**Kick-off: spider-styled toy quadcopter**

Our customer makes toys for a large retail chain, which reviews its range every year. It needs a palm-sized, radio-controlled quadcopter that looks like a spider standing on its legs, with lit red eyes. Plan for 100,000 a year. The customer keeps spares for several seasons and wants few different ones.

What it must do:
- Fit, ready to fly, in a tray 175 x 175 mm and 55 mm high.
- Weigh no more than 70 g with its battery.
- Hover for 6 minutes on a charge, drawing about 11 W at 3.7 V.
- Lift at least 1.5 times its own weight at 3.7 V.
- Fly into a flat wall at 1 m/s without the blades touching the wall, and fly on.
- Survive a drop of 0.8 m onto a hard floor, still able to fly and with its battery compartment shut.
- Let a child change the battery by hand, without tools.

It is flown indoors by children of eight and over. It will be sold to EN 71-1 and EN IEC 62115.

It must work with two things the customer already sells: a 2.4 GHz handset, and a USB charging lead for a single 3.7 V lithium-polymer cell with a keyed two-pole A30 plug. The cell is charged outside the toy.

No wiring may show on the outside, apart from the battery's own leads and plug.

We are a plastics toy moulder. Our tools open along one straight line, with straight side pins at most. Final assembly is done by hand at benches with small screwdrivers and arbor presses, so every piece has to go in from a direction that a worker can see and reach.

---

**What six minutes asks of the rotors**

I size each rotor for 0.15 N at hover, which carries 4 x 0.15 / 9.81 = 61 g. The pieces add up to about 65 g, so each rotor has to give 0.159 N. Hover power grows with weight to the power 1.5, so from the brief's 11 W at 61 g the toy draws 11 x (65 / 61)^1.5 = 12.1 W.

At 61 g, 11 W and 3.7 V the toy would draw 3 A. Six minutes would take 0.3 Ah, and if I use only 80 % of the charge, the cell would have to hold 375 mAh. The cell is a 380 mAh pouch of 38 x 20 x 7.5 mm. At 65 g that falls short: the toy lands after 6.1 x (61 / 65)^1.5 = 5.5 minutes.

Hover power goes roughly with one over the propeller's diameter. I choose 60 mm. A 45 mm propeller would need 12.1 x 60 / 45 = 16.1 W and land after about 4.1 minutes.

**Propellers under the knees**

With propellers on top of the legs, each would need a guard of its own, and they would hide the knees that make the toy a spider. I hang the motors under the knees instead. The leg then arches over the rotor and comes down outside it, so one shape is leg, landing gear and bumper.

A full ring round each propeller would guard better. Four rings in the prongs' section of about 4 x 2.6 mm add some 10 g. Hover power would grow by about a quarter, the flight would drop to 4.5 minutes, and the toy would weigh 75 g. I fork the foot into two prongs instead.

The rotors stand 58.5 mm from the middle, 83 mm from one to the next. The toy covers about 155 x 155 mm and stands 48.4 mm high. A flat wall meets the prongs about 6 mm before the blades. The lowest point of a rotor is its hub, 10.4 mm over the floor.

**Direct drive, two hands**

Brushless motors need a three-phase controller each; a brushed motor needs one transistor and a diode. A gear pair would add gears and bearings at four corners. I take brushed coreless motors of 8.5 x 20 mm, with the propeller straight on the 1 mm shaft.

Hover at 65 g needs 0.92 mN m at 16,000 rpm, against a continuous rating of 1.1 mN m. At 3.7 V each rotor gives 0.28 N at full throttle. A fresh cell gives 0.33 N and 1.9 mN m for some seconds. Rotors on one diagonal turn alike and the two diagonals oppose, so their torques cancel.

The propellers are polypropylene, which bends in a strike. Three flats in the bore crush on the shaft. If a hub takes 30 N to pull off, it holds 30 x 0.5 = 15 mN m when new, against the peak of 1.9; what is left once the plastic has crept is to be tested. Thrust presses it against the shaft's end.

**Pods that grip the motors**

Each can is pushed down into a pod, onto a 1 mm lip. Four slots divide the pod into springy fingers and let air reach the can. Each finger has two crush ribs, which leave the 8.5 mm can about 8.4 mm at the top and 8.2 at the foot. Friction alone takes the motor's torque here, so the grip must also be tried on pods aged with warm motors. A post in the leg stands 0.3 mm over the motor's cap, so a crash cannot drive the can out.

**Legs and arms that bend as one**

Arms screwed to the body would put a joint where bending is high. I mould the four arms and pods with the chassis, as open troughs, and close each with a leg. Together they form a tube. A key on the arm's spine and three screws stop the halves from sliding on each other. I estimate that the cover alone would yield at 7 N on a foot and the locked tube at 32 N, still to be tested.

The shin and fork are the springs. The leg's roof is over 2 mm thick near the root and at the top of the shin, and thinner over the knee. A 3 mm radius joins the prongs, because a landing pulls them apart there. The leg is symmetrical, so one moulding fits all four corners.

**A cell that a child can change**

The cell lies in a walled bay, open at the belly. The bay's roof and walls also tie the chassis across. A screwed lid would need a tool, so I use a door on a 1.5 mm steel pin, with a latch at the tail that catches by 0.7 mm. One push on its button opens it.

Cells vary, so a 3 mm foam pad on the door presses anything from 7 to 8 mm thick against the roof.

Four motors at 2.7 A take 10.8 A at the peak. A 30 C cell gives 11.4 A; 25 C would give only 9.5 A. The A30 pair carries 15 A, and unplugging it is the off switch. Its socket lies in a cradle that takes the pull, so the board does not.

**Board, eyes and wires**

One FR4 board lies 1 mm over the bay's roof, on two screwed bosses and six rests, so the cell never loads it. It carries the controller, motion sensor, radio, motor transistors and eye lamps. A red polycarbonate plate with both eyes sits above and just ahead of the lamps; how well they light it from there is to be tested.

Each motor's leads run inside the arm, pressed into notches in three cross ribs, to a 3 A plug on the board. They are laid while the arm is still open.

**Mouldings for straight-opening tools**

At 100,000 a year every plastic piece is injection moulded in steel tools. Chassis, canopy, legs and door are ABS, with walls of mostly 1.0 to 1.1 mm. Screw bosses, cups and pilots all stand upright, so they draw with the tool. Only the chassis and the door need side pins, for the hinge. All 19 screws are the same 1.4 x 5 mm.

**Assembly and service**

1. Press the motors into the pods from above.
2. Screw in the board, lay in the cell's socket, then plug in and lay the motor leads.
3. Set on the legs and drive two screws from above and one from below in each.
4. Press the lens into the canopy, lower it and drive five screws from below.
5. Put in the cell, then the door with its pad, then the hinge pin.
6. Press on the propellers and plug in the cell.

Propellers pry off with a thin knife in the 0.5 mm gap under the pod. A leg or motor needs the canopy off first, eight screws in all.

**Against the brief**

- Tray: met, 155 x 155 x 48.4 mm, and still met at 169 x 169 x 53.4 mm with the changes below.
- Mass: 65 g of the 70 g allowed, by calculation as drawn, without the small parts on the board; to be weighed. With the changes it is missed. The cell weighs 10 g and must grow by 10 x (0.46 / 0.38 - 1) = 2 g, and its deeper bay adds about 0.6 g. That leaves less than 3 g up to the limit for the changes to legs, rotors and door. The rings below take all of that, 65 + 2 + 0.6 + 3 = 70.6 g before legs and door, so weight has to come out elsewhere, and where is still to be worked out.
- Hover: missed by calculation. 0.8 x 0.38 Ah / 3 A = 6.1 minutes at 61 g, so 6.1 x (61 / 65)^1.5 = 5.5 minutes at 65 g; to be tested. The cell must grow to 0.3 x (70 / 61)^1.5 / 0.8 = 0.46 Ah, just enough at 70 g. That takes a pouch about 9 mm thick, and a bay, belly and door 1.5 mm deeper; how the door holds the thicker cell has to be worked out. The draw is missed too: 12.1 W at 65 g, and 11 x (70 / 61)^1.5 = 13.5 W at 70 g, more than the brief's 11 W, so the other changes must be kept light. That alone can't bring it back to 11 W, and these sums take the brief's 11 W at 61 g for granted. The motor's own data give more: 2.3 A at 21,000 rpm on 3.7 V means about 0.9 ohm, so hover at 65 g takes 1.4 A at 2.5 V in each, or 4 x 1.4 x 2.5 = 14 W. The toy would then land after 4.8 minutes, and need about 0.53 Ah at 70 g. A motor with less resistance has to be found before the cell's size is fixed.
- Lift: 4 x 0.28 = 1.12 N, 1.8 times the weight at 65 g, but 1.12 / (0.07 x 9.81) = 1.6 times at 70 g. That is only 9 % over the 1.5 asked, on a calculated thrust, so it isn't shown yet. The thrust is to be measured with the rings on; if it falls short, the toy must get lighter or its motors stronger. Full thrust exceeds the motors' continuous rating, so full throttle is for seconds only.
- Wall at 1 m/s: missed by estimate. The prongs touch first, but stopping 65 g takes 0.032 J, or 0.016 J a leg when a flat wall meets two. I estimate 16 mm of give at 5 N on the prong tips, so they give about 10 mm here, more than the 6 mm to the blade. The prongs must stand 7 mm further out, 13 mm before the blades, and be no softer than now, so that they give 16 x (0.0175 / 0.04)^0.5 = 11 mm at 70 g; 155 + 2 x 7 = 169 mm still fits the tray. The section that keeps longer prongs as stiff has to be worked out. To be tested.
- Drop of 0.8 m: missed by estimate. A leg takes a set at about 10 N, as the hub reaches the floor. That stores 0.5 x 10 x 0.0104 = 0.05 J a leg, a fall of about 0.33 m at 65 g. Much stiffer legs would pass the shock on to the body. The legs must stand 5 mm taller, which the tray allows, in a plastic that springs further than ABS, which has still to be chosen. At 70 g each has to store 0.8 x 0.07 x 9.81 / 4 = 0.14 J, and so to bear 2 x 0.14 / 0.0154 = 18 N without a set. That is a shock of 4 x 18 / (0.07 x 9.81) = 105 times gravity. I estimate that the latch holds to about 145, but have no sum yet for the 12 g cell: its barb and arm have to be worked out for that load. This is to be tested, and so are landings on fewer than four feet.
- Cell change by hand: no tool needed; the forces on both catches and the plug are to be tested with children.
- Charging lead: met, with the A30 plug. Handset: the 2.4 GHz radio is provided; pairing is to be tested.
- Hidden wiring: met; only the cell's leads show, behind the tail.
- Few spares: one leg for all corners, but motors and propellers come in two hands.
- EN 71-1 and EN IEC 62115: missed so far, and to be tested. Fingers can reach the blades between the legs, so the controller is set to stop all four motors within 0.2 s when one rotor is blocked; to be tested. That acts only once a blade has struck, so a light ring must shield the tips of each rotor, as a piece of its own put on from below, since no straight-opening tool forms it under an arm. At a third of the section that I turned down above, four rings weigh about 10 / 3 = 3 g, without their spokes. How a ring holds on a springy pod, and keeps off the blades when a prong bends against it, has to be worked out. The door opens with a single push, which the battery-access rules may not allow; it must get a second catch, to be held open at the same time, and a place for it that a child can reach has to be worked out. The model that follows doesn't have the motors with less resistance, the larger cell with its bay, the changed legs, the rings or the second catch yet, and all of them hold up its release, since the motors decide the cell's size and each of the others alters or adds a tool.

design.py (build123d, millimetres) builds the pieces and their assembly, and ends with product, the parts list, where each made piece names the folder of its shop programs. Its other words: bodies: what moves as one, the first standing still; joins: how the copies of a body hold; joints: a tree, each at 0 in the pose drawn; after: joints that move first; holds_by: the pair that keeps a setting, or hand, or load; lifted: off the floor for this move; stops: copies that meet at the end of a range; cables: drawn only; order: each copy with the way it comes from, and how far; show: about six seconds of the product at work; comes_out: pulls right out; limbs: a latch, tab or flap that bends as part of its piece; yearly: how many are made in a year; spec: the ratings, loads, sizes and flows of such a product; drives: what moves each axis; balances: it walks, flies, swims or balances; tolerances: datums, sizes and fits that matter, by piece. Part 1 of 2:

FILE: design.py
"""Spider-styled toy quadcopter. The nose points to -y; legs and arms are drawn along +x and turned to their corners."""

import functools
import math

from build123d import *


# Rotors: heading of the leg, sense from above (1 anticlockwise), heading of the blades.
ROTOR_R = 58.5
ROTORS = {"front left": (-45, -1, 49), "rear left": (45, 1, 138), "rear right": (135, -1, 30), "front right": (225, 1, 144)}
LEG_ANGLES = [angle for angle, _, _ in ROTORS.values()]

# Mouldings
WALL = 1.0  # legs and arms
BODY_WALL = 1.1
DRAFT = 2
PIN_DRAFT = 1
GAP = 0.1  # between mouldings that meet
FIT = 0.3  # on the diameter, where one moulding enters another
LEAD_IN = 0.3

# Thread-forming screws 1.4 x 5 and their bosses
SCREW_D, SCREW_L, SCREW_HEAD_D, SCREW_HEAD_H = 1.4, 5, 2.7, 1.16
SCREW_TIP_L, RECESS_L, RECESS_W = 1.1, 1.5, 0.35
PILOT_D, CLEAR_D, HEAD_ROOM_D = 1.1, 1.6, 3
BOSS_D = 3.2  # takes the thread
CUP_D, CUP_DEPTH = 5.5, 0.8  # takes the head, and the end of the other boss
SEAT = 1.0  # under a head
TIP_ROOM = 0.6

# Body, in sections across y
SEAM_Z, WAIST_Z, HEAD_SEAM_Z = 31, 30, 35.6
# y, half width, fin edge x and z, valley z, crest z, fullness of the flank, its slope at the fin, belly half width and z
BODY_ROWS = [
    (-30.5, 3.8, 1.8, 40.6, 40.2, 40.7, 0.75, 0.6, 1.2, 24.6),
    (-28, 5.6, 2.8, 40.7, 40.3, 41, 0.78, 0.4, 2, 23.8),
    (-22, 9.8, 4.6, 41, 40.6, 42.2, 0.78, 0.2, 3.5, 23.4),
    (-16, 13.7, 6.1, 41.6, 41, 43.5, 0.72, 0.25, 5, 23.2),
    (-10, 16.3, 7, 43, 41.7, 44.8, 0.68, 0.4, 7, 23),
    (-3, 18.1, 8.3, 44.5, 42.4, 45.9, 0.63, 0.5, 9, 22.8),
    (3, 19, 9.3, 45.4, 42.7, 46.5, 0.6, 0.6, 10, 22.6),
    (13, 19.3, 10.8, 46.4, 42.4, 47, 0.58, 0.8, 10.5, 22.6),
    (22, 17.1, 11.8, 45.9, 40.3, 46.1, 0.48, 1.4, 9.5, 22.8),
    (27, 14.8, 12.4, 44.2, 37.8, 45.1, 0.42, 2.6, 8.5, 23.2),
    (30.5, 14, 12.3, 42, 36, 44.3, 0.4, 3.5, 8, 23.6),
]
FIN_EDGE, FIN_LEAN = 1.1, 0.1
BODY_ENDS = [(0, -30.2), (9, -26), (25, -26), (25, 26.4), (8, 27.8), (0, 30.2)]  # pointed nose and tail, in plan

# Canopy
DECK_Z, BROW_SLOPE = 39.5, 20  # the flat round the eyes, and the lean of the brow behind it
DECK = [(17, -35), (17, -15), (9.4, -14.6), (6.2, -16.2), (0, -23.2)]
EYE, EYE_CORNER, WINDOW_CORNER = [(1.1, -23.3), (3.3, -25.7), (7.2, -17.2)], 0.25, 0.3
MOUTH_Y, MOUTH_Z, MOUTH_SIZE = -24.5, 37.2, (30, 10, 10)
GROOVE_W, GROOVE_DEPTH, GROOVE_END_Z = 0.8, 0.4, 35
TAIL_GROOVE = [(-7.2, 29), (0, 11.3), (7.2, 29)]
FLANK_GROOVE = [(9.1, -15), (11.8, -0.4), (16, 6)]
SNOUT_RIM, SNOUT_RIM_W, SNOUT_RIM_H = [(0, -29.7), (3.7, -28), (9.9, -16.9)], 0.8, 0.5  # the lip round the eyes' flat
NOSE_RIDGE, NOSE_PEAK = [(0, -28.4), (2, -26), (0, -22.8)], (0, -24.6, 41)
BEAD_Y, BEAD_PROUD, BEAD_H = (-12, 16), 0.3, 1.3  # along the canopy's rim, between the legs
NOSE_SCREW_Y = -20.8
SIDE_SCREWS = [(15.4, 3.5), (13.4, 23.7)]  # amidships and at the tail
SIDE_BOSS_Z = SEAM_Z - CUP_DEPTH

# Eye lens: both eyes stand on one plate, which is pressed on the canopy's nose boss and then trapped by the chassis
LENS_T, LENS_PROUD, LENS_FACET = 1.0, 0.2, 0.4
LENS_PLAY, LENS_GRIP, LENS_FLATS = 0.1, 0.02, 6  # on the boss: the round of the bore, and flats in it that crush
LENS_TOP_Z = DECK_Z - BODY_WALL
LENS_Z = LENS_TOP_Z - LENS_T
LENS_PLATE = [(3.6, -26.1), (7.8, -17.2), (7.2, -16.2)]
NOSE_BOSS_Z = LENS_Z - CUP_DEPTH

# Jaws: y, middle x, half width, bottom z, top z
JAW_ROWS = [(-35.5, 7.4, 2.5, 28.6, 34.2), (-29, 7.9, 3.3, 27.8, 35.4), (-22, 10, 3.4, 27.4, 35.4), (-15, 11.6, 2.8, 27.4, 34.6)]
JAW_BLENDS = (0.5, 0, 0.8, 0.6, 0.6, 0.8, 0, 0.5)
JAW_BITE = [(2.5, -23.2), (8.9, -34.6), (18, -30), (18, -10), (2.5, -10)]  # the slanted front, in plan
JAW_POCKET, JAW_POCKET_Z = [(7.1, -28.6), (8.2, -30.8), (9.1, -28.8), (11.2, -22.2), (10, -22.2)], 33.8

# Cell 752035 in its bay: four walls and a roof, which tie the chassis across
CELL_L, CELL_W, CELL_T, CELL_BOARD_L = 38, 20, 7.5, 3
CELL_PLAY, CELL_TRAVEL = 0.5, 10
BAY_ROOF_Z = SEAM_Z - WALL
CELL_Y, CELL_Z = -13, BAY_ROOF_Z - CELL_T  # front end; underside, level with the bay's rim
BAY_HALF, BAY_END_Y = CELL_W / 2 + CELL_PLAY, CELL_Y + CELL_L + CELL_PLAY
BAY_WALL, SKIRT_Z = 1.15, 28.5  # the walls stand out of the belly up to there
BAY_BACK_Y = BAY_END_Y + BAY_WALL
CELL_LEAD_X, CELL_LEAD_Z, LEAD_NOTCH_W, LEAD_NOTCH_H = 7, 24.3, 3.4, 2.8  # the leads leave through the back wall, at whichever corner the cell has them

# Cell door: a shallow dish under the bay. Its pad of soft foam presses cells from 7 to 8 thick against the roof
PAD_W, PAD_L, PAD_CORNER, PAD_T, PAD_SQUEEZE, PAD_Y = 12, 20, 1, 3, 1, 6
DOOR_FLOOR_Z = CELL_Z - PAD_T + PAD_SQUEEZE
DOOR_Z, DOOR_CHINE_Z, DOOR_TOP_Z = DOOR_FLOOR_Z - WALL, 21.7, CELL_Z - GAP
DOOR_SIDE_RUN, DOOR_NOSE_RUN, DOOR_CORNER = 2.3, 4, 2  # the slopes from its chine to its bottom
DOOR_CHINE_LIFT = 0.6  # of the chine inside, in walls
DOOR_RIB_X, DOOR_RIB_PLAY = 7.2, 0.6  # beside the pad, so far under the cell: a hard landing sets the cell on their ends, close to hinge and latch
HINGE_Y, KNUCKLE_R, LUG_W, EAR_W, DOOR_SWING = -16.2, 1.8, 4.4, 3.1, 96
HINGE_Z = DOOR_Z + KNUCKLE_R
HINGE_PIN_D, HINGE_PIN_L, HINGE_GRIP, HINGE_PLAY = 1.5, 10, 0.08, 0.15  # grooved pin ISO 8742, fast in the chassis' lug
# Latch: an arm on the door's tail, whose barb catches on a bar of the chassis. A finger pushes its button forward
LATCH_Y, LATCH_T, LATCH_W, LATCH_LEAN, LATCH_BEND = 28.9, 1, 7.2, 1.5, 5.5  # its back at the bar; degrees of lean, and of bend to let go
BARB_W, BARB_OUT, BARB_LAND, BARB_H = 4, 0.8, 0.3, 1.6
BARB_TIP = 0.4  # the ramp runs on over the arm, so that it meets the bar first as the door swings shut
BUTTON_Y, BUTTON_Z, BUTTON_RIB = 31.6, (26.5, 29.2), 1.4
BAR_END_Y, BAR_Z, BAR_LEAD_IN = 30.4, 29.7, 0.4

# Control board, on bosses and rests over the bay's roof
BOARD_T, BOARD_LIFT = 0.8, 1
BOARD_Z = SEAM_Z + BOARD_LIFT
BOARD_TOP_Z = BOARD_Z + BOARD_T
BOARD = [(5.4, -17.6), (5.4, -15.4), (15.3, -5.5), (15.3, -0.2), (13.2, 1.4), (13.2, 7.6), (7.8, 13), (7.8, 14.8), (11, 18), (11, 25), (5.6, 25), (5.6, 22.6)]
BOARD_CORNER = 0.8
BOARD_SCREW, BOARD_BOSS_D = (13.3, -2.5), 3.6
REST_D, TAIL_REST = 1.5, (8.3, 23.7)  # one more stands under each motor socket
AERIAL_AT, AERIAL_L, AERIAL_Z = (8, 20.5), 31, 38.5  # a quarter wave at 2.4 GHz
SUPPLY_HOLE = (2.3, 20.6)  # the leads of the cell's socket are soldered through the board

# Connectors: width, depth and height of the housing, and pitch
MOTOR_SOCKET = (4.2, 4.5, 1.55, 1.2)  # Pico-EZmate 78171-0002: the plug is pressed in from above
CELL_SOCKET = (6.8, 6, 4, 3)
MOTOR_SOCKET_R, CELL_SOCKET_Y, CELL_SOCKET_Z = 14, 30.2, 33  # their mouths; the underside
SOCKET_WALL, SOCKET_KEY, SOCKET_FLOOR, CELL_PIN_D, CONTACT_GRIP, PLUG_GRIP_L, PLUG_TRAVEL = 0.5, 0.8, 0.25, 1, 0.04, 5, 20
COLLAR_W, COLLAR_L = 8, 1.4  # at the back of the cell's socket: it lies in a slot of the cradle, which takes the push and pull of the plug
CRADLE_W, CRADLE_END_Y, CRADLE_Z = 10.4, 29.6, 36.5
CELL_SOCKET_BACK_Y = CELL_SOCKET_Y - CELL_SOCKET[1]
TAIL_NOTCH_W, TAIL_NOTCH_L, TAIL_NOTCH_Z = 11.2, 10, CELL_SOCKET_Z + CELL_SOCKET[2] + GAP
HOLD_DOWN_T = 0.9  # the canopy's rib over the socket

# Leg, in sections across its length: r, seam z, half width, skirt, height, half width of the crest, depth of the arm under the seam
LEG_ROWS = [
    (16.5, SEAM_Z, 4.4, 2.2, 4.4, 0.9, 3),
    (28, SEAM_Z, 4.4, 2.2, 4.4, 0.9, 3),
    (32, 31.4, 4.4, 2.2, 4.8, 0.9, 3.5),
    (38, 34.2, 4.8, 2.2, 4.6, 0.9, 3.6),
    (45, 38, 5.6, 2, 4.6, 1.2, 4),
    (52, 41.6, 6.4, 1.8, 4.9, 1.8, 5),
    (57, 42.9, 6.6, 1.8, 5.3, 2.1, 5.3),
    (62, 42.7, 6.1, 1.7, 5, 1.8, 4.8),
    (68, 41.2, 4.9, 1.6, 4.1, 0.9, 3),
    (75, 38.9, 3.7, 1.6, 3.7, 0.7, 1.2),
]
# Each half of the shin twists out into a prong: corner of the section, the way across it, the way through it, skirt, crest
LAP = 0.6  # the halves reach so far past the middle
FORK_ROWS = [
    (80, -LAP, 36.4, 0, 3.8, 0, 0, 0, 3.9, 1.6, 1.2),
    (83.5, -LAP, 33.8, 0, 3.6, 0, 1.4, 0, 3.1, 1.5, 1.2),
    (87.2, -LAP, 29.2, 0, 3.4, 0, 1.9, 0, 2.2, 1.4, 1.2),
    (90.5, -LAP, 24, 0, 3.1, 0, 2.3, 0, 1.4, 1.4, 1.2),
    (93.3, -LAP, 19.2, -0.5, 3.2, 0.7, 2.7, 0, 0.8, 1.4, 1.2),
    (94.5, 0, 16.4, -0.8, 3.6, 2.4, 2.6, 0, 0, 1.3, 1.5),
    (94.7, 3.2, 14.5, -0.3, 2.1, 3.1, 2.6, 0.5, 0, 1.3, 1.3),
    (94.4, 7, 12.2, 0.8, 1.3, 3.6, 2.4, 1, 0, 1.3, 1.5),
    (93.2, 10, 10.4, 1.8, 1.2, 4.3, 2, 1.8, 0, 1.3, 1.6),
    (87, 17.4, 5, 1.3, 1.1, 3.7, 1.8, 1.9, 0, 1.3, 1.6),
    (81.2, 23.8, 0.6, 0.6, 0.5, 3.3, 1.5, 1.9, 0, 1.3, 1.5),
    (79.2, 25.1, 0, 0.2, 0.5, 3.2, 0.2, 2.2, 0, 1.3, 1.4),
    (75.3, 25.3, 1.4, 0.2, 0.3, 2.1, 0, 1.6, 0, 1.2, 1.2),
]
CROTCH_R, CROTCH_Z = 3, 16.4  # the round between the prongs, which every landing pulls open; its top
LEG_BLENDS = (0, 0, 0.5, 0.3, 0)  # at the shoulder and the crest
LEG_ROOT_R, ARM_END_R = LEG_ROWS[0][0], LEG_ROWS[-1][0]
SHIN_ROWS = [(80, 36.4, 2.5, 1.3, 2.9, 0.6, 0), (83.5, 33.8, 2.2, 1.2, 2.7, 0.6, 0), (87.2, 29.2, 2.1, 1.2, 2.8, 0.6, 0), (90, 24.8, 2, 1.2, 2.6, 0.6, 0)]  # its hollow runs on so far
TROUGH_END_R = 70  # of the hollow in the arm
ROOF_SLANT = 1.25  # upright thickness of a sloping wall, in walls
CHINE, KEEL_HALF = 0.9, 1.6
KNEE_CAP, KNEE_CAP_LEAN = [(40, 0.8, -0.3), (46, 2.3, 0.1), (52, 3.3, 0.2), (57, 3.7, 0.2), (62, 3, 0.15), (65, 1.8, -0.3)], 0.3  # r, half width, top over the crest
ROOT_WALLS = [(15, 1), (24, 1), (30, 2), (36, 2), (44, 1), (66, 1), (72, 2), (76, 2), (80, 1.4), (91, 1.5)]  # r and roof of the leg, in walls: thick where a landing or a bump bends it most
SPINE_R, SPINE_W, SPINE_LIFT = 15.5, 2.2, 1  # the rib from the bay's wall out along an arm, and its top over the seam
SPINE_Z = SEAM_Z + SPINE_LIFT
KEY_R, KEY_L, KEY_W, KEY_H = 23.5, 5, 2, 1.7  # on the spine: it clocks the leg and keeps it from sliding, so that leg and arm bend as one tube
KEEPER_RS, KEEPER_W, KEEPER_T, KEEPER_LIFT = (19, 28.3, 38.5), 5.8, 1, 0.7  # cross ribs, with a notch for each motor lead
KEEPER_LANE, KEEPER_NOTCH_W, KEEPER_NOTCH_H = 1.55, 0.7, 1.5
ROOT_SCREW_R, ROOT_SCREW_Z, ROOT_CUP_DEPTH = 32.4, 35, 1.6
KNEE_SCREW_R, KNEE_SCREW_Z = 66.4, 44.6
UNDER_SCREW_R, UNDER_SCREW_Z, UNDER_CUP_DEPTH = 47, 36.4, 2.2  # in the lump under the arm; its deep cup keeps the leads off the boss
ROOT_BOSS_Z, KNEE_BOSS_Z, UNDER_BOSS_Z = ROOT_SCREW_Z - SEAT, KNEE_SCREW_Z - SEAT, UNDER_SCREW_Z + SEAT  # where the bosses meet
LUMP_D, LUMP_Z = 5, 33.6  # the boss under the arm: a little wider, for a wall that fills
STAY_L, STAY_T, STAY_H, STAY_PLAY = 5, 1.1, 12, 0.3  # backs the motor's cap in a crash, and clears a motor 0.2 over its length

# Pod: z, inner r, outer r, half width
POD_ROWS = [(17, 53.2, 63.8, 5.3), (27, 53, 64, 5.5), (31, 52.2, 64.4, 5.6), (34, 50.5, 65.1, 5.7), (36.5, 48.4, 66.5, 5.8), (38.5, 46.5, 69, 5.85), (41, 45.5, 70.5, 5.9), (44, 45, 71.5, 6)]
POD_Z = POD_ROWS[0][0]
POD_EDGE, POD_LIP_D = 0.4, 6
POD_PLAY, POD_DRAFT = 0.06, 0.6
POD_GRIP, CRUSH_RIB_D, CRUSH_RIB_ANGLE = 0.06, 1, 13  # the bore is clear of the can; two ribs on each finger grip it by so much at the top, and their draft springs the finger
POD_LIMITS = [-0.04, 0.05]  # of the bore and its ribs, which one core pin forms
POD_SEAT_Z, POD_FLARE_Z, POD_LEAD_IN = 29.8, 31, 16
SLOT_W, SLOT_Z, SLOTS = 2.8, 29.4, 4

# Coreless motor 8.5 x 20
MOTOR_D, MOTOR_L, MOTOR_NOSE_D, MOTOR_NOSE_H, MOTOR_EDGE = 8.5, 20, 3, 0.5, 0.4
SHAFT_D, SHAFT_OUT, SHAFT_IN, SHAFT_PLAY = 1.0, 5, 17, 0.03
MOTOR_Z = POD_Z + WALL  # its front face, which looks down
MOTOR_CAP_Z = MOTOR_Z + MOTOR_L
MOTOR_WIRE_D, MOTOR_WIRE_Y, CELL_WIRE_D = 0.8, 1.7, 1.3
LEAD_BEND_R = 3
CELL_LEAD_LOOP = [((-7, 41, 22), (0, 1, 0)), ((-6, 46, 27), (0.3, 0, 1)), ((-3, 40.5, 32.6), (0.6, -1, 0.7))]  # places and headings behind the tail
LEAD_WAY = [(51, 2.9, -0.6), (47, 3.3, -0.1), (43, 2.5, -0.1), (38.5, KEEPER_LANE, 0.1), (35.2, 1.8, -0.8), (32.4, 2.2, -0.3), (28.3, KEEPER_LANE, -0.2), (23.5, 1.7, -0.1), (19, KEEPER_LANE, 0.5), (16.5, 1.2, 1.9)]  # r, to the side, over the seam

# Propeller: radius, chord, pitch angle, thickness
BLADE_ROWS = [(1, 2.6, 20, 1.3), (3.5, 3.4, 27, 1.25), (8, 7, 25, 1.1), (15, 9.4, 19, 1), (22, 8.4, 16, 0.95), (27, 5.6, 14, 0.9), (30, 2.8, 13, 0.85)]
BLADE_Z, BLADE_CAMBER, BLADE_EDGE = 12.7, 0.05, 0.6  # blades and edges thick enough to fill
HUB_D, HUB_TOP_D, HUB_BELOW, HUB_ABOVE, HUB_DOME = 4.2, 3.8, 2.3, 3.8, 1.2
HUB_GRIP, HUB_FLAT_GRIP, HUB_MOUTH_D = 0.01, 0.1, 0.84  # on the 1 mm shaft: the round of the bore, and three flats in it that crush; 30 to 60 N on and off
HUB_LIMITS = [0, 0.06]  # of the bore and its flats, which one core pin forms
HUB_FLOOR = MOTOR_Z - SHAFT_OUT - BLADE_Z  # stops on the shaft's end, and passes the thrust to it

ABOVE, BELOW = 50, 20  # levels clear of the legs and the body, from which bosses and holes are drawn
UP, DOWN = (0, 0, 1), (0, 0, -1)
ON_FLOOR = (Align.CENTER, Align.CENTER, Align.MIN)


# Helpers for sculpted shapes and for bosses

def between(rows, by, share):
    """The row at that share of the run through rows, on curves that never overshoot. The columns in `by` measure the run."""
    steps = [math.dist([a[i] for i in by], [b[i] for i in by]) for a, b in zip(rows, rows[1:])]
    rates = [[(v - u) / h for u, v in zip(a, b)] for a, b, h in zip(rows, rows[1:], steps)]
    slopes = [rates[0], *([2 * p * q / (p + q) if p * q > 0 else 0 for p, q in zip(a, b)] for a, b in zip(rates, rates[1:])), rates[-1]]
    run, k = share * sum(steps), 0
    while k < len(steps) - 1 and run > steps[k]:
        run, k = run - steps[k], k + 1
    t, h = run / steps[k], steps[k]
    return tuple((1 + 2 * t) * (1 - t) ** 2 * a + t * (1 - t) ** 2 * h * p + t * t * (3 - 2 * t) * b + t * t * (t - 1) * h * q for a, b, p, q in zip(rows[k], rows[k + 1], slopes[k], slopes[k + 1]))


def even(rows, count, by=(0,)):
    """Rows at even steps: a loft through uneven sections bulges."""
    return [between(rows, by, k / (count - 1)) for k in range(count)]


def row_at(rows, first):
    return between(rows, (0,), (first - rows[0][0]) / (rows[-1][0] - rows[0][0]))


def stretch(rows, start, end, count):
    return [row_at(rows, start + (end - start) * k / (count - 1)) for k in range(count)]


def outline(corners, rounds=0):
    """A face through the corners, each blended over the length given for it."""
    corners = [Vector(c) for c in corners]
    rounds = rounds if isinstance(rounds, tuple) else (rounds,) * len(corners)
    after = corners[1:] + corners[:1]
    ends = [[c + (o - c).normalized() * min(rounds[k], 0.4 * (o - c).length) for o in (corners[k - 1], after[k])] for k, c in enumerate(corners)]
    edges = []
    for k, corner in enumerate(corners):
        if rounds[k]:
            edges.append(Edge.make_bezier(ends[k][0], corner, ends[k][1]))
        edges.append(Edge.make_line(ends[k][1], ends[(k + 1) % len(corners)][0]))
    return Face(Wire(edges))


def both_sides(half):
    """The whole of a plan outline whose +x half is given, from the nose to the tail."""
    return half + [(-x, y) for x, y in half[::-1] if x]


def on_side(points, side):
    return [(side * x, y) for x, y in points][::side]


def grown(points, by):
    """An anticlockwise outline with each side moved out by so much."""
    corners = [Vector(p) for p in points]
    outward = [(b - a).normalized().cross(Vector(UP)) for a, b in zip(corners, corners[1:] + corners[:1])]
    return [c + (outward[k - 1] + outward[k]) * (by / (1 + outward[k - 1].dot(outward[k]))) for k, c in enumerate(corners)]


def plan(points, z, grow=0, corner=0):
    """A level sketch of the outline, grown or shrunk, with round corners."""
    with BuildSketch(Plane.XY.offset(z)) as sketch:
        Polygon(*grown(points, grow), align=None)
        if corner:
            fillet(sketch.vertices(), corner)
    return sketch.sketch


def pin(x, y, root, tip, d, draft=PIN_DRAFT):
    """An upright boss or core pin, d across at its tip and drafted from its root."""
    radii = (d / 2 + abs(tip - root) * math.tan(math.radians(draft)), d / 2)
    seat = Plane((x, y, root), z_dir=UP if tip > root else DOWN)
    return Solid.make_cone(*radii, abs(tip - root), seat) if draft else Solid.make_cylinder(d / 2, abs(tip - root), seat)


def block(wide, y0, y1, root, tip, draft=PIN_DRAFT, x=0, corner=0):
    """An upright block from y0 to y1, of that size at its tip and drafted from its root."""
    with BuildPart() as solid:
        extrude(plan([(x + wide / 2, y0), (x + wide / 2, y1), (x - wide / 2, y1), (x - wide / 2, y0)], tip, corner=corner), amount=abs(tip - root), dir=DOWN if tip > root else UP, taper=-draft)
    return solid.part


def side_prism(points, wide, x=0, rounds=0):
    """An outline of y and z, drawn out across the body."""
    with BuildPart() as solid:
        extrude(outline([(x, y, z) for y, z in points], rounds), amount=wide / 2, both=True)
    return solid.part


def bore(x, y, mouth, floor, d):
    """A straight hole with a lead-in at its mouth."""
    way = math.copysign(1, floor - mouth)
    return [pin(x, y, mouth, floor, d, draft=0), pin(x, y, mouth, mouth + way * LEAD_IN, d, draft=30)]


def pilot(x, y, mouth, head_z):
    """The hole in which a screw, with its head at head_z, forms its thread."""
    return bore(x, y, mouth, head_z + math.copysign(SCREW_L + TIP_ROOM, mouth - head_z), PILOT_D)


def screw_seat(x, y, head_z, outside):
    """Room for the head, open toward z = outside, and the hole through its seat."""
    return [pin(x, y, outside, head_z, HEAD_ROOM_D), pin(x, y, head_z, head_z + math.copysign(SEAT, head_z - outside), CLEAR_D, draft=0)]


def cup(x, y, rim, floor):
    """The recess that centres the end of the mating boss."""
    return pin(x, y, rim, floor, BOSS_D + FIT, DRAFT)


def at_legs(shape):
    return [shape.rotate(Axis.Z, angle, transform=True) for angle in LEG_ANGLES]


# Leg and arm

def leg_rows():
    cover = [(r, -LAP, z, 0, half + LAP, 0, 0, 0, high, skirt, crest + LAP) for r, z, half, skirt, high, crest, _ in LEG_ROWS]
    return even(cover + FORK_ROWS, 72, by=(0, 1, 2))


def leg_corners(row):
    """Middle of the underside, its edge, shoulder, edge of the crest and middle of the crest."""
    root, across, through = Vector(row[:3]), Vector(row[3:6]), Vector(row[6:9])
    skirt, crest = row[9] / through.length, row[10] / across.length
    return [root, root + across, root + across * 0.97 + through * skirt, root + across * crest + through, root + through]


def cover_section(row, wall, below, roof=1):
    """The roof of the leg, so much inside its skin, carried on below the seam."""
    r, z, half, skirt, high, crest, _ = row
    side = [(half - wall + 0.02 * below, z - below), (0.97 * half - wall, z + skirt - 0.6 * wall * roof), (crest - 0.2 * wall * roof, z + high - ROOF_SLANT * wall * roof)]
    return outline([(r, y, z) for y, z in side] + [(r, -y, z) for y, z in side[::-1]])


def keel_section(row, wall, above):
    """The trough under the leg, so much inside its skin, carried on above the seam."""
    r, z, half, _, _, _, depth = row
    side = [(half - wall + 0.03 * above, z + above), (half - wall - 0.03, z - CHINE + 0.6 * wall), (KEEL_HALF - 0.3 * wall, z - depth + 1.15 * wall)]
    return outline([(r, y, z) for y, z in side] + [(r, -y, z) for y, z in side[::-1]])


@functools.cache
def under_seam(lift=0):
    """All that lies under the seam between a leg and its trough."""
    line = [(r, z + lift) for r, z, *_ in stretch(LEG_ROWS, LEG_ROWS[1][0], ARM_END_R, 32)]
    (r0, z0), (r1, z1) = line[0], line[-1]
    with BuildPart() as space:
        with BuildSketch(Plane.XZ):
            with BuildLine():
                Spline(*line)
                Polyline((r1, z1), (r1 + 20, z1 - 7), (r1 + 20, 0), (10, 0), (10, z0), (r0, z0))
            make_face()
        extrude(amount=20, both=True)
    return space.part


@functools.cache
def leg_room(wall, below):
    with BuildPart() as room:
        loft([cover_section(row, wall, below, row_at(ROOT_WALLS, row[0])[1]) for row in stretch(LEG_ROWS + SHIN_ROWS, LEG_ROOT_R - 1, SHIN_ROWS[-1][0] + (WALL - wall) / 2, 36)])
    return room.part


def knee_cap_section(row):
    """The raised shield on the knee. Its foot is sunk into the leg's roof."""
    r, half, proud = row
    _, z, wide, skirt, high, crest, _ = row_at(LEG_ROWS, r)
    fall = (high - skirt) * max(half - crest, 0) / (0.97 * wide - crest)
    top, foot = z + high + proud, z + high - fall - 0.7 * WALL
    side = [(half + KNEE_CAP_LEAN, foot), (half - KNEE_CAP_LEAN, top - 0.1 - 0.55 * fall), (0.3 * half, top)]
    return outline([(r, y, z) for y, z in side] + [(r, -y, z) for y, z in side[::-1]], (0, 0.4, 0.6, 0.6, 0.4, 0))


def key(root, tip, grow=0):
    """The oblong key on the spine, or so much more all round."""
    with BuildPart() as solid:
        with BuildSketch(Plane.XY.offset(tip)):
            with Locations((KEY_R, 0)):
                RectangleRounded(KEY_L + 2 * grow, KEY_W + 2 * grow, LEAD_IN + grow)
        extrude(amount=root - tip, taper=-PIN_DRAFT)
    return solid.part


@functools.cache
def make_leg():
    with BuildPart() as leg:
        loft([outline(leg_corners(row), LEG_BLENDS) for row in leg_rows()])
        split(bisect_by=Plane.XZ, keep=Keep.BOTTOM)
        mirror(about=Plane.XZ)
        with BuildSketch(Plane.YZ.offset(ARM_END_R)):
            with Locations((0, CROTCH_Z - CROTCH_R)):
                Circle(CROTCH_R)
        extrude(amount=ARM_END_R, mode=Mode.SUBTRACT)
        split(bisect_by=Plane((LEG_ROOT_R + GAP, 0, SEAM_Z), z_dir=(1, 0, -math.tan(math.radians(DRAFT)))))
        loft([knee_cap_section(row) for row in even(KNEE_CAP, 14)])
        add(leg_room(WALL, 1), mode=Mode.SUBTRACT)
        with BuildPart() as inside:
            add(key(ABOVE, SPINE_Z + GAP, GAP + WALL))
            add(pin(ROOT_SCREW_R, 0, ABOVE, ROOT_BOSS_Z - ROOT_CUP_DEPTH, CUP_D))
            add(pin(UNDER_SCREW_R, 0, ABOVE, UNDER_BOSS_Z, BOSS_D))
            add(pin(KNEE_SCREW_R, 0, ABOVE, KNEE_BOSS_Z - CUP_DEPTH, CUP_D))
            with BuildSketch(Plane.XY.offset(MOTOR_CAP_Z + STAY_PLAY)):
                with Locations((ROTOR_R, 0)):
                    Rectangle(STAY_L, STAY_T)
            extrude(amount=STAY_H, taper=-PIN_DRAFT)
            add(leg_room(WALL / 2, 8), mode=Mode.INTERSECT)
        with BuildPart(mode=Mode.SUBTRACT):  # holes
            add(key(SPINE_Z, SPINE_Z + KEY_H + 2 * GAP, GAP))
            add(screw_seat(ROOT_SCREW_R, 0, ROOT_SCREW_Z, ABOVE))
            add(cup(ROOT_SCREW_R, 0, ROOT_BOSS_Z - ROOT_CUP_DEPTH, ROOT_BOSS_Z))
            add(block(CUP_D / 2, -(SPINE_W + FIT) / 2, (SPINE_W + FIT) / 2, SPINE_Z, ROOT_BOSS_Z, x=ROOT_SCREW_R + CUP_D / 3))  # the cup straddles the rising spine
            add(pilot(UNDER_SCREW_R, 0, UNDER_BOSS_Z, UNDER_SCREW_Z))
            add(screw_seat(KNEE_SCREW_R, 0, KNEE_SCREW_Z, ABOVE))
            add(cup(KNEE_SCREW_R, 0, KNEE_BOSS_Z - CUP_DEPTH, KNEE_BOSS_Z))
    return leg.part


def pod_section(row, wall=0):
    z, inner, outer, half = row
    flare = [abs(b - a) for a, b in zip(row_at(POD_ROWS, z - 0.5), row_at(POD_ROWS, z + 0.5))]
    inner, outer = inner + wall * math.hypot(1, flare[1]), outer - wall * math.hypot(1, flare[2])
    seat = Plane(((inner + outer) / 2, 0, z))
    return Face(Wire([Edge.make_ellipse(max((outer - inner) / 2, half - wall), half - wall, seat)]))


@functools.cache
def arm_room(wall, above):
    with BuildPart() as room:
        loft([keel_section(row, wall, above) for row in stretch(LEG_ROWS, LEG_ROOT_R - 2, TROUGH_END_R + WALL - wall, 34)])
        with BuildPart():
            loft([pod_section(row, wall) for row in stretch(POD_ROWS, POD_FLARE_Z - WALL + wall, POD_ROWS[-1][0], 12)])
            add(under_seam(above / 2), mode=Mode.INTERSECT)
    return room.part


def motor_seat():
    """The bore for the can of an 8.5 mm coreless motor, with its crush ribs and a lead-in."""
    with BuildPart() as seat:
        add(pin(ROTOR_R, 0, POD_FLARE_Z, MOTOR_Z, MOTOR_D + POD_PLAY, POD_DRAFT))
        for side in (1, -1):
            with Locations((ROTOR_R, 0)):
                with PolarLocations((MOTOR_D - POD_GRIP + CRUSH_RIB_D) / 2, SLOTS, 180 / SLOTS + side * CRUSH_RIB_ANGLE):
                    add(pin(0, 0, MOTOR_Z, POD_FLARE_Z, CRUSH_RIB_D, POD_DRAFT), mode=Mode.SUBTRACT)
        add(pin(ROTOR_R, 0, POD_FLARE_Z + 2 * GAP, POD_SEAT_Z, MOTOR_D - 2 * GAP, POD_LEAD_IN))
    return seat.part


def keeper_z(r):
    """The top of a cross rib. The first stands where the leads climb to the board."""
    return row_at(LEG_ROWS, r)[1] + (SPINE_LIFT if r == KEEPER_RS[0] else KEEPER_LIFT)


@functools.cache
def arm_ribs():
    """The spine and its cross ribs, before they are trimmed to the hollow in which they stand."""
    with BuildPart() as ribs:
        with BuildSketch(Plane.XY.offset(SPINE_Z)):
            with Locations((SPINE_R, 0)):
                Rectangle(UNDER_SCREW_R - SPINE_R, SPINE_W, align=(Align.MIN, Align.CENTER))
        extrude(amount=BELOW - SPINE_Z, taper=-PIN_DRAFT)
        extrude(ribs.faces().sort_by(Axis.Z)[-1], amount=ABOVE - SPINE_Z, taper=PIN_DRAFT)
        add(under_seam(SPINE_LIFT), mode=Mode.INTERSECT)
        for r in KEEPER_RS:
            add(block(KEEPER_T, -KEEPER_W / 2, KEEPER_W / 2, BELOW, keeper_z(r), x=r))
            for side in (1, -1):
                lane = side * KEEPER_LANE
                add(block(2 * KEEPER_T, lane - KEEPER_NOTCH_W / 2, lane + KEEPER_NOTCH_W / 2, keeper_z(r), keeper_z(r) - KEEPER_NOTCH_H, DRAFT, x=r), mode=Mode.SUBTRACT)
    return ribs.part


def arm():
    """One of the chassis' four arms: the trough under a leg, with its pod."""
    with BuildPart() as trough:
        loft([pod_section(row) for row in even(POD_ROWS, 20)])
        chamfer(trough.edges().sort_by(Axis.Z)[0], POD_EDGE)
        loft([keel_section(row, 0, 1) for row in stretch(LEG_ROWS, LEG_ROOT_R, ARM_END_R, 34)])
        add(under_seam(), mode=Mode.INTERSECT)
        add(pin(UNDER_SCREW_R, 0, UNDER_BOSS_Z, LUMP_Z, LUMP_D, DRAFT))
        add(arm_room(WALL, 2), mode=Mode.SUBTRACT)
        add(motor_seat(), mode=Mode.SUBTRACT)
        add(pin(ROTOR_R, 0, POD_Z, MOTOR_Z, POD_LIP_D, DRAFT), mode=Mode.SUBTRACT)
        with BuildSketch(Plane.XY.offset(POD_Z)):
            with Locations((ROTOR_R, 0)):
                with PolarLocations(MOTOR_D / 2, SLOTS):
                    Rectangle(MOTOR_D / 2 + 1, SLOT_W)
        extrude(amount=SLOT_Z - POD_Z, taper=PIN_DRAFT, mode=Mode.SUBTRACT)
        with BuildPart() as inside:
            add(arm_ribs())
            add(pin(ROOT_SCREW_R, 0, BELOW, ROOT_BOSS_Z, BOSS_D))
            add(pin(UNDER_SCREW_R, 0, POD_SEAT_Z, UNDER_BOSS_Z + UNDER_CUP_DEPTH, CUP_D))
            add(pin(KNEE_SCREW_R, 0, POD_SEAT_Z, KNEE_BOSS_Z, BOSS_D))
            add(arm_room(WALL / 2, 6), mode=Mode.INTERSECT)
        with BuildPart(mode=Mode.SUBTRACT):  # holes
            add(pilot(ROOT_SCREW_R, 0, ROOT_BOSS_Z, ROOT_SCREW_Z))
            add(pilot(KNEE_SCREW_R, 0, KNEE_BOSS_Z, KNEE_SCREW_Z))
            add(screw_seat(UNDER_SCREW_R, 0, UNDER_SCREW_Z, POD_FLARE_Z))
            add(cup(UNDER_SCREW_R, 0, UNDER_BOSS_Z + UNDER_CUP_DEPTH + WALL, UNDER_BOSS_Z))
    return trough.part


# Body

def flank(row):
    """Control points of the side, from the waist up to the fin's edge."""
    y, half, fin_x, fin_z, _, _, full, slope, _, _ = row
    rise, run = full * (fin_z - WAIST_Z), 0.6 * (half - fin_x)
    return [(half, y, WAIST_Z), (half - 0.05 * rise, y, WAIST_Z + rise), (fin_x + run, y, fin_z - slope * run), (fin_x, y, fin_z)]


def bilge(y, half, belly_half, belly_z):
    """Control points of the side, from the waist down to the belly."""
    fall = 0.7 * (WAIST_Z - belly_z)
    return [(half, y, WAIST_Z), (half - 0.06 * fall, y, WAIST_Z - fall), (belly_half + 0.65 * (half - belly_half), y, belly_z + 0.3), (belly_half, y, belly_z)]


def valley_x(row):
    _, _, fin_x, fin_z, valley_z, *_ = row
    return fin_x - min(FIN_EDGE, 0.3 * fin_x) - FIN_LEAN * (fin_z - valley_z)


def crown(y, half, foot_z, crest_z):
    return Edge.make_bezier((half, y, foot_z), (0, y, 2 * crest_z - foot_z), (-half, y, foot_z))


def closed(first, side, last):
    """A face from the edges of its +x side and the two that cross the middle."""
    return Face(Wire([first, *side, last, *(edge.mirror(Plane.YZ) for edge in side[::-1])]))


def across(x, y, z):
    return Edge.make_line((-x, y, z), (x, y, z))


def body_section(row):
    y, half, fin_x, fin_z, valley_z, crest_z, _, _, belly_half, belly_z = row
    inner_edge = (fin_x - min(FIN_EDGE, 0.3 * fin_x), y, fin_z)
    side = [Edge.make_bezier(*bilge(y, half, belly_half, belly_z)[::-1]), Edge.make_bezier(*flank(row)), Edge.make_line((fin_x, y, fin_z), inner_edge), Edge.make_line(inner_edge, (valley_x(row), y, valley_z))]
    return closed(across(belly_half, y, belly_z), side, crown(y, valley_x(row), valley_z, crest_z))


def slant(y):
    """How much thicker a side wall is across x, where the body narrows."""
    return math.hypot(1, row_at(BODY_ROWS, y + 0.5)[1] - row_at(BODY_ROWS, y - 0.5)[1])


def canopy_room_section(row, wall):
    y, _, _, _, valley_z, crest_z, *_ = row
    skin, foot_x = Edge.make_bezier(*flank(row)), valley_x(row)
    inner = [skin @ (k / 200) + Vector(-(way := skin % (k / 200)).Z * slant(y), 0, way.X) * wall for k in range(201)]
    inner = [p for p in inner if p.X > min(foot_x + 1.6 * wall, inner[40].X)]
    points = [inner[round(k * (len(inner) - 1) / 6)] for k in range(7)]
    steep = 2 * (crest_z - valley_z) / foot_x
    foot = (min(foot_x + 0.5 * wall, points[-1].X - 0.5), y, valley_z - wall * (math.hypot(1, steep) + 0.5 * steep))
    low = (points[0].X + 0.1, y, WAIST_Z - 2)
    side = [Edge.make_line(low, points[0]), Edge.make_spline(points, parameters=list(range(7))), Edge.make_line(points[-1], foot)]
    return closed(across(*low), side, crown(y, foot[0], foot[2], crest_z - wall))


def tub_room_section(row, wall):
    y, half, *_, belly_half, belly_z = row
    head = min(max((-9 - y) / 7, 0), 1) * 0.7 * wall  # the wall of the head leans in above the waist
    inner = half - wall * slant(y) - head
    points = bilge(y, inner, belly_half - 0.4 * wall, belly_z + wall)
    rim = (inner + 0.15, y, DECK_Z)
    return closed(across(*points[-1]), [Edge.make_bezier(*points[::-1]), Edge.make_line(points[0], rim)], across(*rim))


def from_waist(points, reach, draft, z=WAIST_Z):
    """A plan outline, drawn up and down from its widest level with draft."""
    with BuildPart() as solid:
        loft([plan(points, z + rise, grow=-abs(rise) * math.tan(math.radians(draft))) for rise in (-reach, 0, reach)], ruled=True)
    return solid.part


@functools.cache
def body_skin():
    with BuildPart() as skin:
        loft([body_section(row) for row in even(BODY_ROWS, 26)])
        add(from_waist(both_sides(BODY_ENDS), 20, DRAFT), mode=Mode.INTERSECT)
    return skin.part


def over_deck(wall):
    """What lies over the flat round the eyes, in front of the brow."""
    high = BODY_ROWS[4][5] - DECK_Z + wall
    with BuildPart() as space:
        loft([plan(both_sides(DECK), DECK_Z - wall + rise, grow=0.7 * wall + rise * math.tan(math.radians(BROW_SLOPE))) for rise in (0, high)], ruled=True)
    return space.part


@functools.cache
def canopy_room(wall):
    with BuildPart() as room:
        loft([canopy_room_section(row, wall) for row in stretch(BODY_ROWS, BODY_ROWS[0][0] + wall / 2, BODY_ROWS[-1][0], 24)])
        extrude(plan(both_sides(BODY_ENDS), WAIST_Z - 3, grow=0.1 - wall), amount=22, dir=UP, taper=DRAFT, mode=Mode.INTERSECT)
        add(over_deck(wall), mode=Mode.SUBTRACT)
    return room.part


@functools.cache
def tub_room(wall):
    with BuildPart() as room:
        loft([tub_room_section(row, wall) for row in stretch(BODY_ROWS, BODY_ROWS[0][0] + wall / 2, BODY_ROWS[-1][0], 24)])
        extrude(plan(both_sides(BODY_ENDS), DECK_Z + 1, grow=-wall), amount=20, dir=DOWN, taper=1, mode=Mode.INTERSECT)
    return room.part


@functools.cache
def chassis_zone(gap=0):
    """What of the body belongs to the chassis: all under the seam, and the head between the front legs."""
    apex = -(LEG_ROWS[0][2] + GAP) * math.sqrt(2)
    with BuildPart() as zone:
        with Locations((0, 0, SEAM_Z)):
            Box(100, 100, SEAM_Z, align=(Align.CENTER, Align.CENTER, Align.MAX))
        extrude(plan([(0, apex), (-35, apex - 35), (35, apex - 35)], SEAM_Z, grow=gap), amount=HEAD_SEAM_Z + gap - SEAM_Z, dir=UP, taper=DRAFT)
    return zone.part


def leg_notch(play=1.5 * GAP):
    """The opening in the canopy through which a leg passes."""
    with BuildPart() as notch:
        extrude(cover_section((LEG_ROOT_R - 2, *LEG_ROWS[0][1:]), -play, 2), amount=ROOT_SCREW_R - LEG_ROOT_R, dir=(1, 0, 0))
    return notch.part


def arm_notch():
    """The opening in the chassis' wall, in which an arm is rooted."""
    with BuildPart() as notch:
        extrude(keel_section((LEG_ROOT_R - 2, *LEG_ROWS[0][1:]), 0.7 * WALL, 2), amount=ROOT_SCREW_R - LEG_ROOT_R, dir=(1, 0, 0))
    return notch.part


def canopy_screws():
    """x, y and the level at which the canopy's boss ends."""
    return [(0, NOSE_SCREW_Y, NOSE_BOSS_Z), *((side * x, y, SIDE_BOSS_Z) for x, y in SIDE_SCREWS for side in (1, -1))]


def board_screws():
    return [(side * BOARD_SCREW[0], BOARD_SCREW[1]) for side in (1, -1)]


def groove_tools():
    """The panel lines, sunk evenly into the skin."""
    with BuildPart() as grooves:
        with BuildSketch(Plane.XY.offset(GROOVE_END_Z)):
            for line in (TAIL_GROOVE, on_side(FLANK_GROOVE, 1), on_side(FLANK_GROOVE, -1)):
                with BuildLine():
                    Polyline(*line)
                    offset(amount=GROOVE_W / 2)
                make_face()
        extrude(amount=ABOVE - GROOVE_END_Z, dir=UP)
        add(Pos(0, 0.01, -GROOVE_DEPTH) * body_skin(), mode=Mode.SUBTRACT)
    return grooves.part


def bead(side):
    """The raised band along the canopy's rim."""
    sections = []
    for y, half, *_ in stretch(BODY_ROWS, *BEAD_Y, 12):
        sunk, out = half - 0.7 * BODY_WALL, half + BEAD_PROUD
        sections.append(outline([(side * x, y, z) for x, z in ((sunk, SEAM_Z - 0.5), (out, SEAM_Z - 0.5), (out - 0.15, SEAM_Z + BEAD_H), (sunk, SEAM_Z + BEAD_H + 0.5))]))
    with BuildPart() as band:
        loft(sections)
    return band.part


def snout():
    """The lip round the eyes' flat, and the ridge between the eyes."""
    root = DECK_Z - BODY_WALL / 2
    edge = both_sides(SNOUT_RIM)
    with BuildPart() as lip:
        extrude(plan(edge, root), amount=DECK_Z + SNOUT_RIM_H - root, dir=UP, taper=2 * DRAFT)
        inner = [(p.X, p.Y + (2 * SNOUT_RIM_W if k in (2, 3) else 0)) for k, p in enumerate(grown(edge, -SNOUT_RIM_W))]
        extrude(plan(inner, root), amount=2 * BODY_WALL, dir=UP, taper=-2 * DRAFT, mode=Mode.SUBTRACT)
    with BuildPart() as ridge:
        loft([plan(both_sides(NOSE_RIDGE), DECK_Z).face(), Vertex(*NOSE_PEAK)], ruled=True)
    return [lip.part, ridge.part]


@functools.cache
def make_canopy():
    with BuildPart() as canopy:
        add([body_skin(), bead(1), bead(-1)])
        add(chassis_zone(GAP), mode=Mode.SUBTRACT)
        add(over_deck(0), mode=Mode.SUBTRACT)
        add(snout())
        add(groove_tools(), mode=Mode.SUBTRACT)
        add(canopy_room(BODY_WALL), mode=Mode.SUBTRACT)
        add(at_legs(leg_notch()), mode=Mode.SUBTRACT)
        with Locations((0, MOUTH_Y, MOUTH_Z)):
            Box(*MOUTH_SIZE, align=(Align.CENTER, Align.MAX, Align.MAX), mode=Mode.SUBTRACT)
        with BuildSketch(Plane.XY.offset(SEAM_Z - 1)):
            with Locations((0, CELL_SOCKET_Y)):
                Rectangle(TAIL_NOTCH_W, TAIL_NOTCH_L)
        extrude(amount=TAIL_NOTCH_Z - SEAM_Z + 1, taper=DRAFT, mode=Mode.SUBTRACT)
        for side in (1, -1):
            extrude(plan(on_side(EYE, side), LENS_TOP_Z - 1, grow=GAP, corner=WINDOW_CORNER), amount=1 + BODY_WALL, dir=UP, mode=Mode.SUBTRACT)
        with BuildPart() as inside:
            add([pin(x, y, ABOVE, boss_z, BOSS_D) for x, y, boss_z in canopy_screws()])
            add(block(HOLD_DOWN_T, CELL_SOCKET_BACK_Y, CELL_SOCKET_Y, ABOVE, TAIL_NOTCH_Z, PIN_DRAFT / 2))
            add(canopy_room(BODY_WALL / 2), mode=Mode.INTERSECT)
        with BuildPart(mode=Mode.SUBTRACT):  # holes
            for x, y, boss_z in canopy_screws():
                add(pilot(x, y, boss_z, boss_z - SEAT))
    return canopy.part


def jaw(side):
    sections = []
    for y, x, half, bottom, top in even(JAW_ROWS, 9):
        edge = [(0.72 * half, bottom), (half, WAIST_Z), (0.9 * half, top - 1.8), (0.45 * half, top)]
        sections.append(outline([(side * x + u, y, z) for u, z in edge] + [(side * x - u, y, z) for u, z in edge[::-1]], JAW_BLENDS))
    with BuildPart() as fang:
        loft(sections)
        add(from_waist(on_side(JAW_BITE, side), 8, 2 * DRAFT), mode=Mode.INTERSECT)
    return fang.part


def jaw_pocket(side, grow=0):
    with BuildPart() as pocket:
        extrude(plan(on_side(JAW_POCKET, side), JAW_POCKET_Z + grow, grow=grow), amount=10, dir=DOWN, taper=-1)
    return pocket.part


def bay_room(grow=0):
    """The cell's bay, open at the belly."""
    return block(2 * (BAY_HALF + grow), CELL_Y - grow, BAY_END_Y + grow, BELOW, BAY_ROOF_Z + grow)


def latch_y(z):
    """The back of the latch's arm."""
    return LATCH_Y + (z - SEAM_Z) * math.tan(math.radians(LATCH_LEAN))


def latch_slot():
    """The slot in the roof through which the barb passes. Its back is the bar, with a lead-in."""
    front, back = BAY_BACK_Y + 2 * GAP, LATCH_Y + GAP
    return side_prism([(front, BAR_Z), (back + BAR_LEAD_IN, BAR_Z), (back, SEAM_Z), (front, SEAM_Z)], BARB_W + 2 * FIT)


def cradle():
    """Two cheeks on the roof, between which the cell's socket lies. Its leads and the latch's barb pass between them."""
    front, back = CELL_SOCKET_BACK_Y - GAP, CELL_SOCKET_Y + 1
    with BuildPart() as cheeks:
        add(block(CRADLE_W, front - WALL, CRADLE_END_Y, SEAM_Z, CRADLE_Z))
        with BuildPart(mode=Mode.SUBTRACT):
            add(block(BARB_W + 2 * FIT, front - 2 * WALL, back, CRADLE_Z, SEAM_Z))
            add(block(CELL_SOCKET[0] + GAP, front, back, CRADLE_Z, CELL_SOCKET_Z))
            add(block(COLLAR_W + 2 * GAP, front, front + COLLAR_L + 2 * GAP, CRADLE_Z, CELL_SOCKET_Z))
    return cheeks.part


def hinge_pin_room(d):
    return Solid.make_cylinder(d / 2, 2 * HINGE_PIN_L, Plane((-HINGE_PIN_L, HINGE_Y, HINGE_Z), z_dir=(1, 0, 0)))


def hinge_lug():
    """Under the belly, in front of the bay."""
    belly = row_at(BODY_ROWS, HINGE_Y)[-1] + BODY_WALL / 2
    front, back, root = HINGE_Y - KNUCKLE_R, HINGE_Y + KNUCKLE_R, CELL_Y - BAY_WALL / 2
    with BuildPart() as lug:
        add(side_prism([(front, DOOR_Z), (back, DOOR_Z), (back + GAP / 2, CELL_Z), (root, CELL_Z), (root, belly), (front - GAP, belly)], LUG_W, rounds=(KNUCKLE_R, KNUCKLE_R, 0, 0, 0, 0)))
        add(block(LUG_W - 2 * GAP, front - 1, CELL_Y, belly, DOOR_Z), mode=Mode.INTERSECT)
    return lug.part


@functools.cache
def make_chassis():
    bay_wide = 2 * (BAY_HALF + BAY_WALL)
    with BuildPart() as chassis:
        add([body_skin(), jaw(1), jaw(-1)])
        add(chassis_zone(), mode=Mode.INTERSECT)
        add(block(bay_wide, CELL_Y - BAY_WALL, BAY_BACK_Y, SKIRT_Z, CELL_Z, corner=BAY_WALL))
        add(at_legs(arm_notch()), mode=Mode.SUBTRACT)
        add(at_legs(arm()))
        add(tub_room(BODY_WALL), mode=Mode.SUBTRACT)
        with BuildPart() as inside:
            add(block(bay_wide - GAP, CELL_Y - BAY_WALL + GAP / 2, BAR_END_Y, BELOW, SEAM_Z))
            add(block(2 * SIDE_SCREWS[-1][0], SIDE_SCREWS[-1][1], BAR_END_Y, BELOW, SEAM_Z))
            add([pin(x, y, BELOW, BOARD_Z, BOARD_BOSS_D) for x, y in board_screws()])
            add([pin(x, y, BELOW, boss_z + CUP_DEPTH, CUP_D) for x, y, boss_z in canopy_screws()])
            add(at_legs(arm_ribs()))
            add(tub_room(BODY_WALL / 2), mode=Mode.INTERSECT)
        add(block(2 * BAY_HALF, BAY_BACK_Y - WALL / 2, BAR_END_Y + 1, BELOW, BAR_Z), mode=Mode.SUBTRACT)  # the tail is open under the roof
        with BuildPart() as fittings:
            add(block(bay_wide - 2 * BAY_WALL + WALL, BAY_END_Y - 1, BAY_BACK_Y, BAR_Z, CELL_Z))
            add(block(CRADLE_W + FIT, BAY_END_Y, BAR_END_Y, BAR_Z, SEAM_Z, draft=0))
            add([cradle(), hinge_lug(), *at_legs(key(SPINE_Z, SPINE_Z + KEY_H))])
            add(at_legs(pin(MOTOR_SOCKET_R - MOTOR_SOCKET[1] / 2, 0, SEAM_Z, BOARD_Z, REST_D)))
            add([pin(side * TAIL_REST[0], TAIL_REST[1], SEAM_Z, BOARD_Z, REST_D) for side in (1, -1)])
        add([bay_room(), jaw_pocket(1), jaw_pocket(-1)], mode=Mode.SUBTRACT)
        with BuildPart(mode=Mode.SUBTRACT):  # holes
            add([latch_slot(), hinge_pin_room(HINGE_PIN_D - HINGE_GRIP)])
            add([block(LEAD_NOTCH_W, BAY_END_Y - 1, BAY_BACK_Y + 1, CELL_Z, CELL_Z + LEAD_NOTCH_H, DRAFT, x=side * CELL_LEAD_X) for side in (1, -1)])
            for x, y in board_screws():
                add(pilot(x, y, BOARD_Z, BOARD_TOP_Z))
            for x, y, boss_z in canopy_screws():
                add(screw_seat(x, y, boss_z - SEAT, BELOW))
                add(cup(x, y, boss_z + CUP_DEPTH, boss_z))
    return chassis.part

def door_plan(z, wall=0):
    """The door's outline at that level, so much inside its skin."""
    fall = max(DOOR_CHINE_Z + DOOR_CHINE_LIFT * wall - z, 0) / (DOOR_CHINE_Z - DOOR_Z)
    inset = wall + abs(z - DOOR_CHINE_Z) * math.tan(math.radians(DRAFT)) * (-1 if wall and z > DOOR_CHINE_Z else 1)
    half, front = BAY_HALF + BAY_WALL - inset - fall * DOOR_SIDE_RUN, CELL_Y - BAY_WALL + inset + fall * DOOR_NOSE_RUN
    return plan(both_sides([(half, front), (half, BAY_BACK_Y - inset)]), z, corner=DOOR_CORNER * (1 + fall) - wall)


@functools.cache
def door_room(wall):
    with BuildPart() as room:
        loft([door_plan(z, wall) for z in (DOOR_Z + wall, DOOR_CHINE_Z + DOOR_CHINE_LIFT * wall, DOOR_TOP_Z)], ruled=True)
    return room.part


def latch_flanks():
    """The room between the latch's drafted sides."""
    return from_waist(both_sides([(LATCH_W / 2, BAY_END_Y - 1), (LATCH_W / 2, BUTTON_Y + 1)]), BUTTON_Z[1] - DOOR_Z, PIN_DRAFT, DOOR_CHINE_Z)


def latch():
    """The arm on the door's tail, with its barb and the two ribs of its button."""
    barb_z, (low, high) = SEAM_Z + GAP, BUTTON_Z
    tip_z, barb_y = barb_z + BARB_H, LATCH_Y + BARB_OUT
    with BuildPart() as spring:
        add(side_prism([(BAY_END_Y, DOOR_Z), (latch_y(DOOR_Z), DOOR_Z), (latch_y(high), high), (latch_y(high) - LATCH_T, high), (latch_y(DOOR_FLOOR_Z) - LATCH_T, DOOR_FLOOR_Z),
                        (BAY_BACK_Y + GAP, DOOR_FLOOR_Z), (BAY_BACK_Y + GAP / 2, DOOR_TOP_Z), (BAY_END_Y, DOOR_TOP_Z)], 2 * LATCH_W, rounds=(0, WALL, 0, 0, WALL / 2, WALL / 2, 0, 0)))
        for side in (1, -1):
            add(side_prism([(latch_y(low), low), (BUTTON_Y, low + WALL), (BUTTON_Y - GAP, high), (latch_y(high), high)], LATCH_W / 2, x=side * (0.75 * LATCH_W - BUTTON_RIB), rounds=(0, 0.4, 0.4, 0)))
        add(latch_flanks(), mode=Mode.INTERSECT)
        add(side_prism([(latch_y(high) - LATCH_T, high), (latch_y(high), high), (latch_y(barb_z), barb_z), (barb_y, barb_z), (barb_y, barb_z + BARB_LAND), (latch_y(tip_z) - LATCH_T + BARB_TIP, tip_z), (latch_y(tip_z) - LATCH_T, tip_z)], BARB_W))
    return spring.part


@functools.cache
def make_cell_door():
    with BuildPart() as door:
        loft([door_plan(z) for z in (DOOR_Z, DOOR_CHINE_Z, DOOR_TOP_Z)], ruled=True)
        add(latch())
        with BuildSketch(Plane.YZ.offset((LUG_W + GAP) / 2)):  # an ear; its square heel stops the open door on the belly
            with BuildLine():
                front, root, neck = HINGE_Y - KNUCKLE_R, CELL_Y + DOOR_NOSE_RUN, HINGE_Y + math.sqrt(KNUCKLE_R ** 2 - (DOOR_TOP_Z - HINGE_Z) ** 2)
                Polyline((front, HINGE_Z), (front + GAP / 2, DOOR_Z), (root, DOOR_Z), (root, DOOR_TOP_Z), (neck, DOOR_TOP_Z))
                ThreePointArc((neck, DOOR_TOP_Z), (HINGE_Y, HINGE_Z + KNUCKLE_R), (front, HINGE_Z))
            make_face()
        ear = extrude(amount=EAR_W, dir=(1, 0, 0), mode=Mode.PRIVATE)
        add([ear, ear.mirror(Plane.YZ)])
        add([door_room(WALL), hinge_pin_room(HINGE_PIN_D + HINGE_PLAY)], mode=Mode.SUBTRACT)
        with BuildPart() as ribs:
            add([block(WALL, CELL_Y, BAY_BACK_Y, DOOR_Z, CELL_Z - DOOR_RIB_PLAY, x=side * DOOR_RIB_X) for side in (1, -1)])
            add(door_room(WALL / 2), mode=Mode.INTERSECT)
    return door.part


def make_eye_lens():
    with BuildPart() as lens:
        extrude(plan(both_sides(LENS_PLATE), LENS_Z), amount=LENS_T, dir=UP, taper=DRAFT)
        for side in (1, -1):
            extrude(plan(on_side(EYE, side), LENS_TOP_Z, corner=EYE_CORNER), amount=BODY_WALL + LENS_PROUD, dir=UP, taper=DRAFT)
            facet = plan(on_side(EYE, side), DECK_Z + LENS_PROUD, grow=-2 * GAP).face()
            loft([facet, Vertex(*(facet.center() + (0, 0, LENS_FACET)))], ruled=True)
        with BuildSketch(Plane.XY.offset(LENS_Z)):
            with Locations((0, NOSE_SCREW_Y)):
                Circle((BOSS_D + LENS_PLAY) / 2)
                RegularPolygon((BOSS_D - LENS_GRIP) / 2, LENS_FLATS, major_radius=False, mode=Mode.INTERSECT)
        extrude(amount=LENS_T, mode=Mode.SUBTRACT)
        add(pin(0, NOSE_SCREW_Y, LENS_TOP_Z, LENS_TOP_Z - LEAD_IN, BOSS_D - GAP, draft=40), mode=Mode.SUBTRACT)
    return lens.part


# Propellers

def camber_point(row, sense, along, lift=0):
    """A point of a blade's section: along runs from -1 at the trailing edge to 1 at the leading edge."""
    r, chord, pitch, _ = row
    pitch = math.radians(pitch)
    return Vector(r, sense * along * chord / 2 * math.cos(pitch), along * chord / 2 * math.sin(pitch) + BLADE_CAMBER * chord * (0.5 - along ** 2) + lift)


def blade_section(row, sense):
    top, bottom = ([camber_point(row, sense, along, side * (BLADE_EDGE if along else 2 * row[3] - BLADE_EDGE) / 2 + (0 if along else BLADE_CAMBER * row[1])) for along in (-1, 0, 1)] for side in (1, -1))
    return Face(Wire([Edge.make_bezier(*top), Edge.make_line(top[2], bottom[2]), Edge.make_bezier(*bottom[::-1]), Edge.make_line(bottom[0], top[0])]))
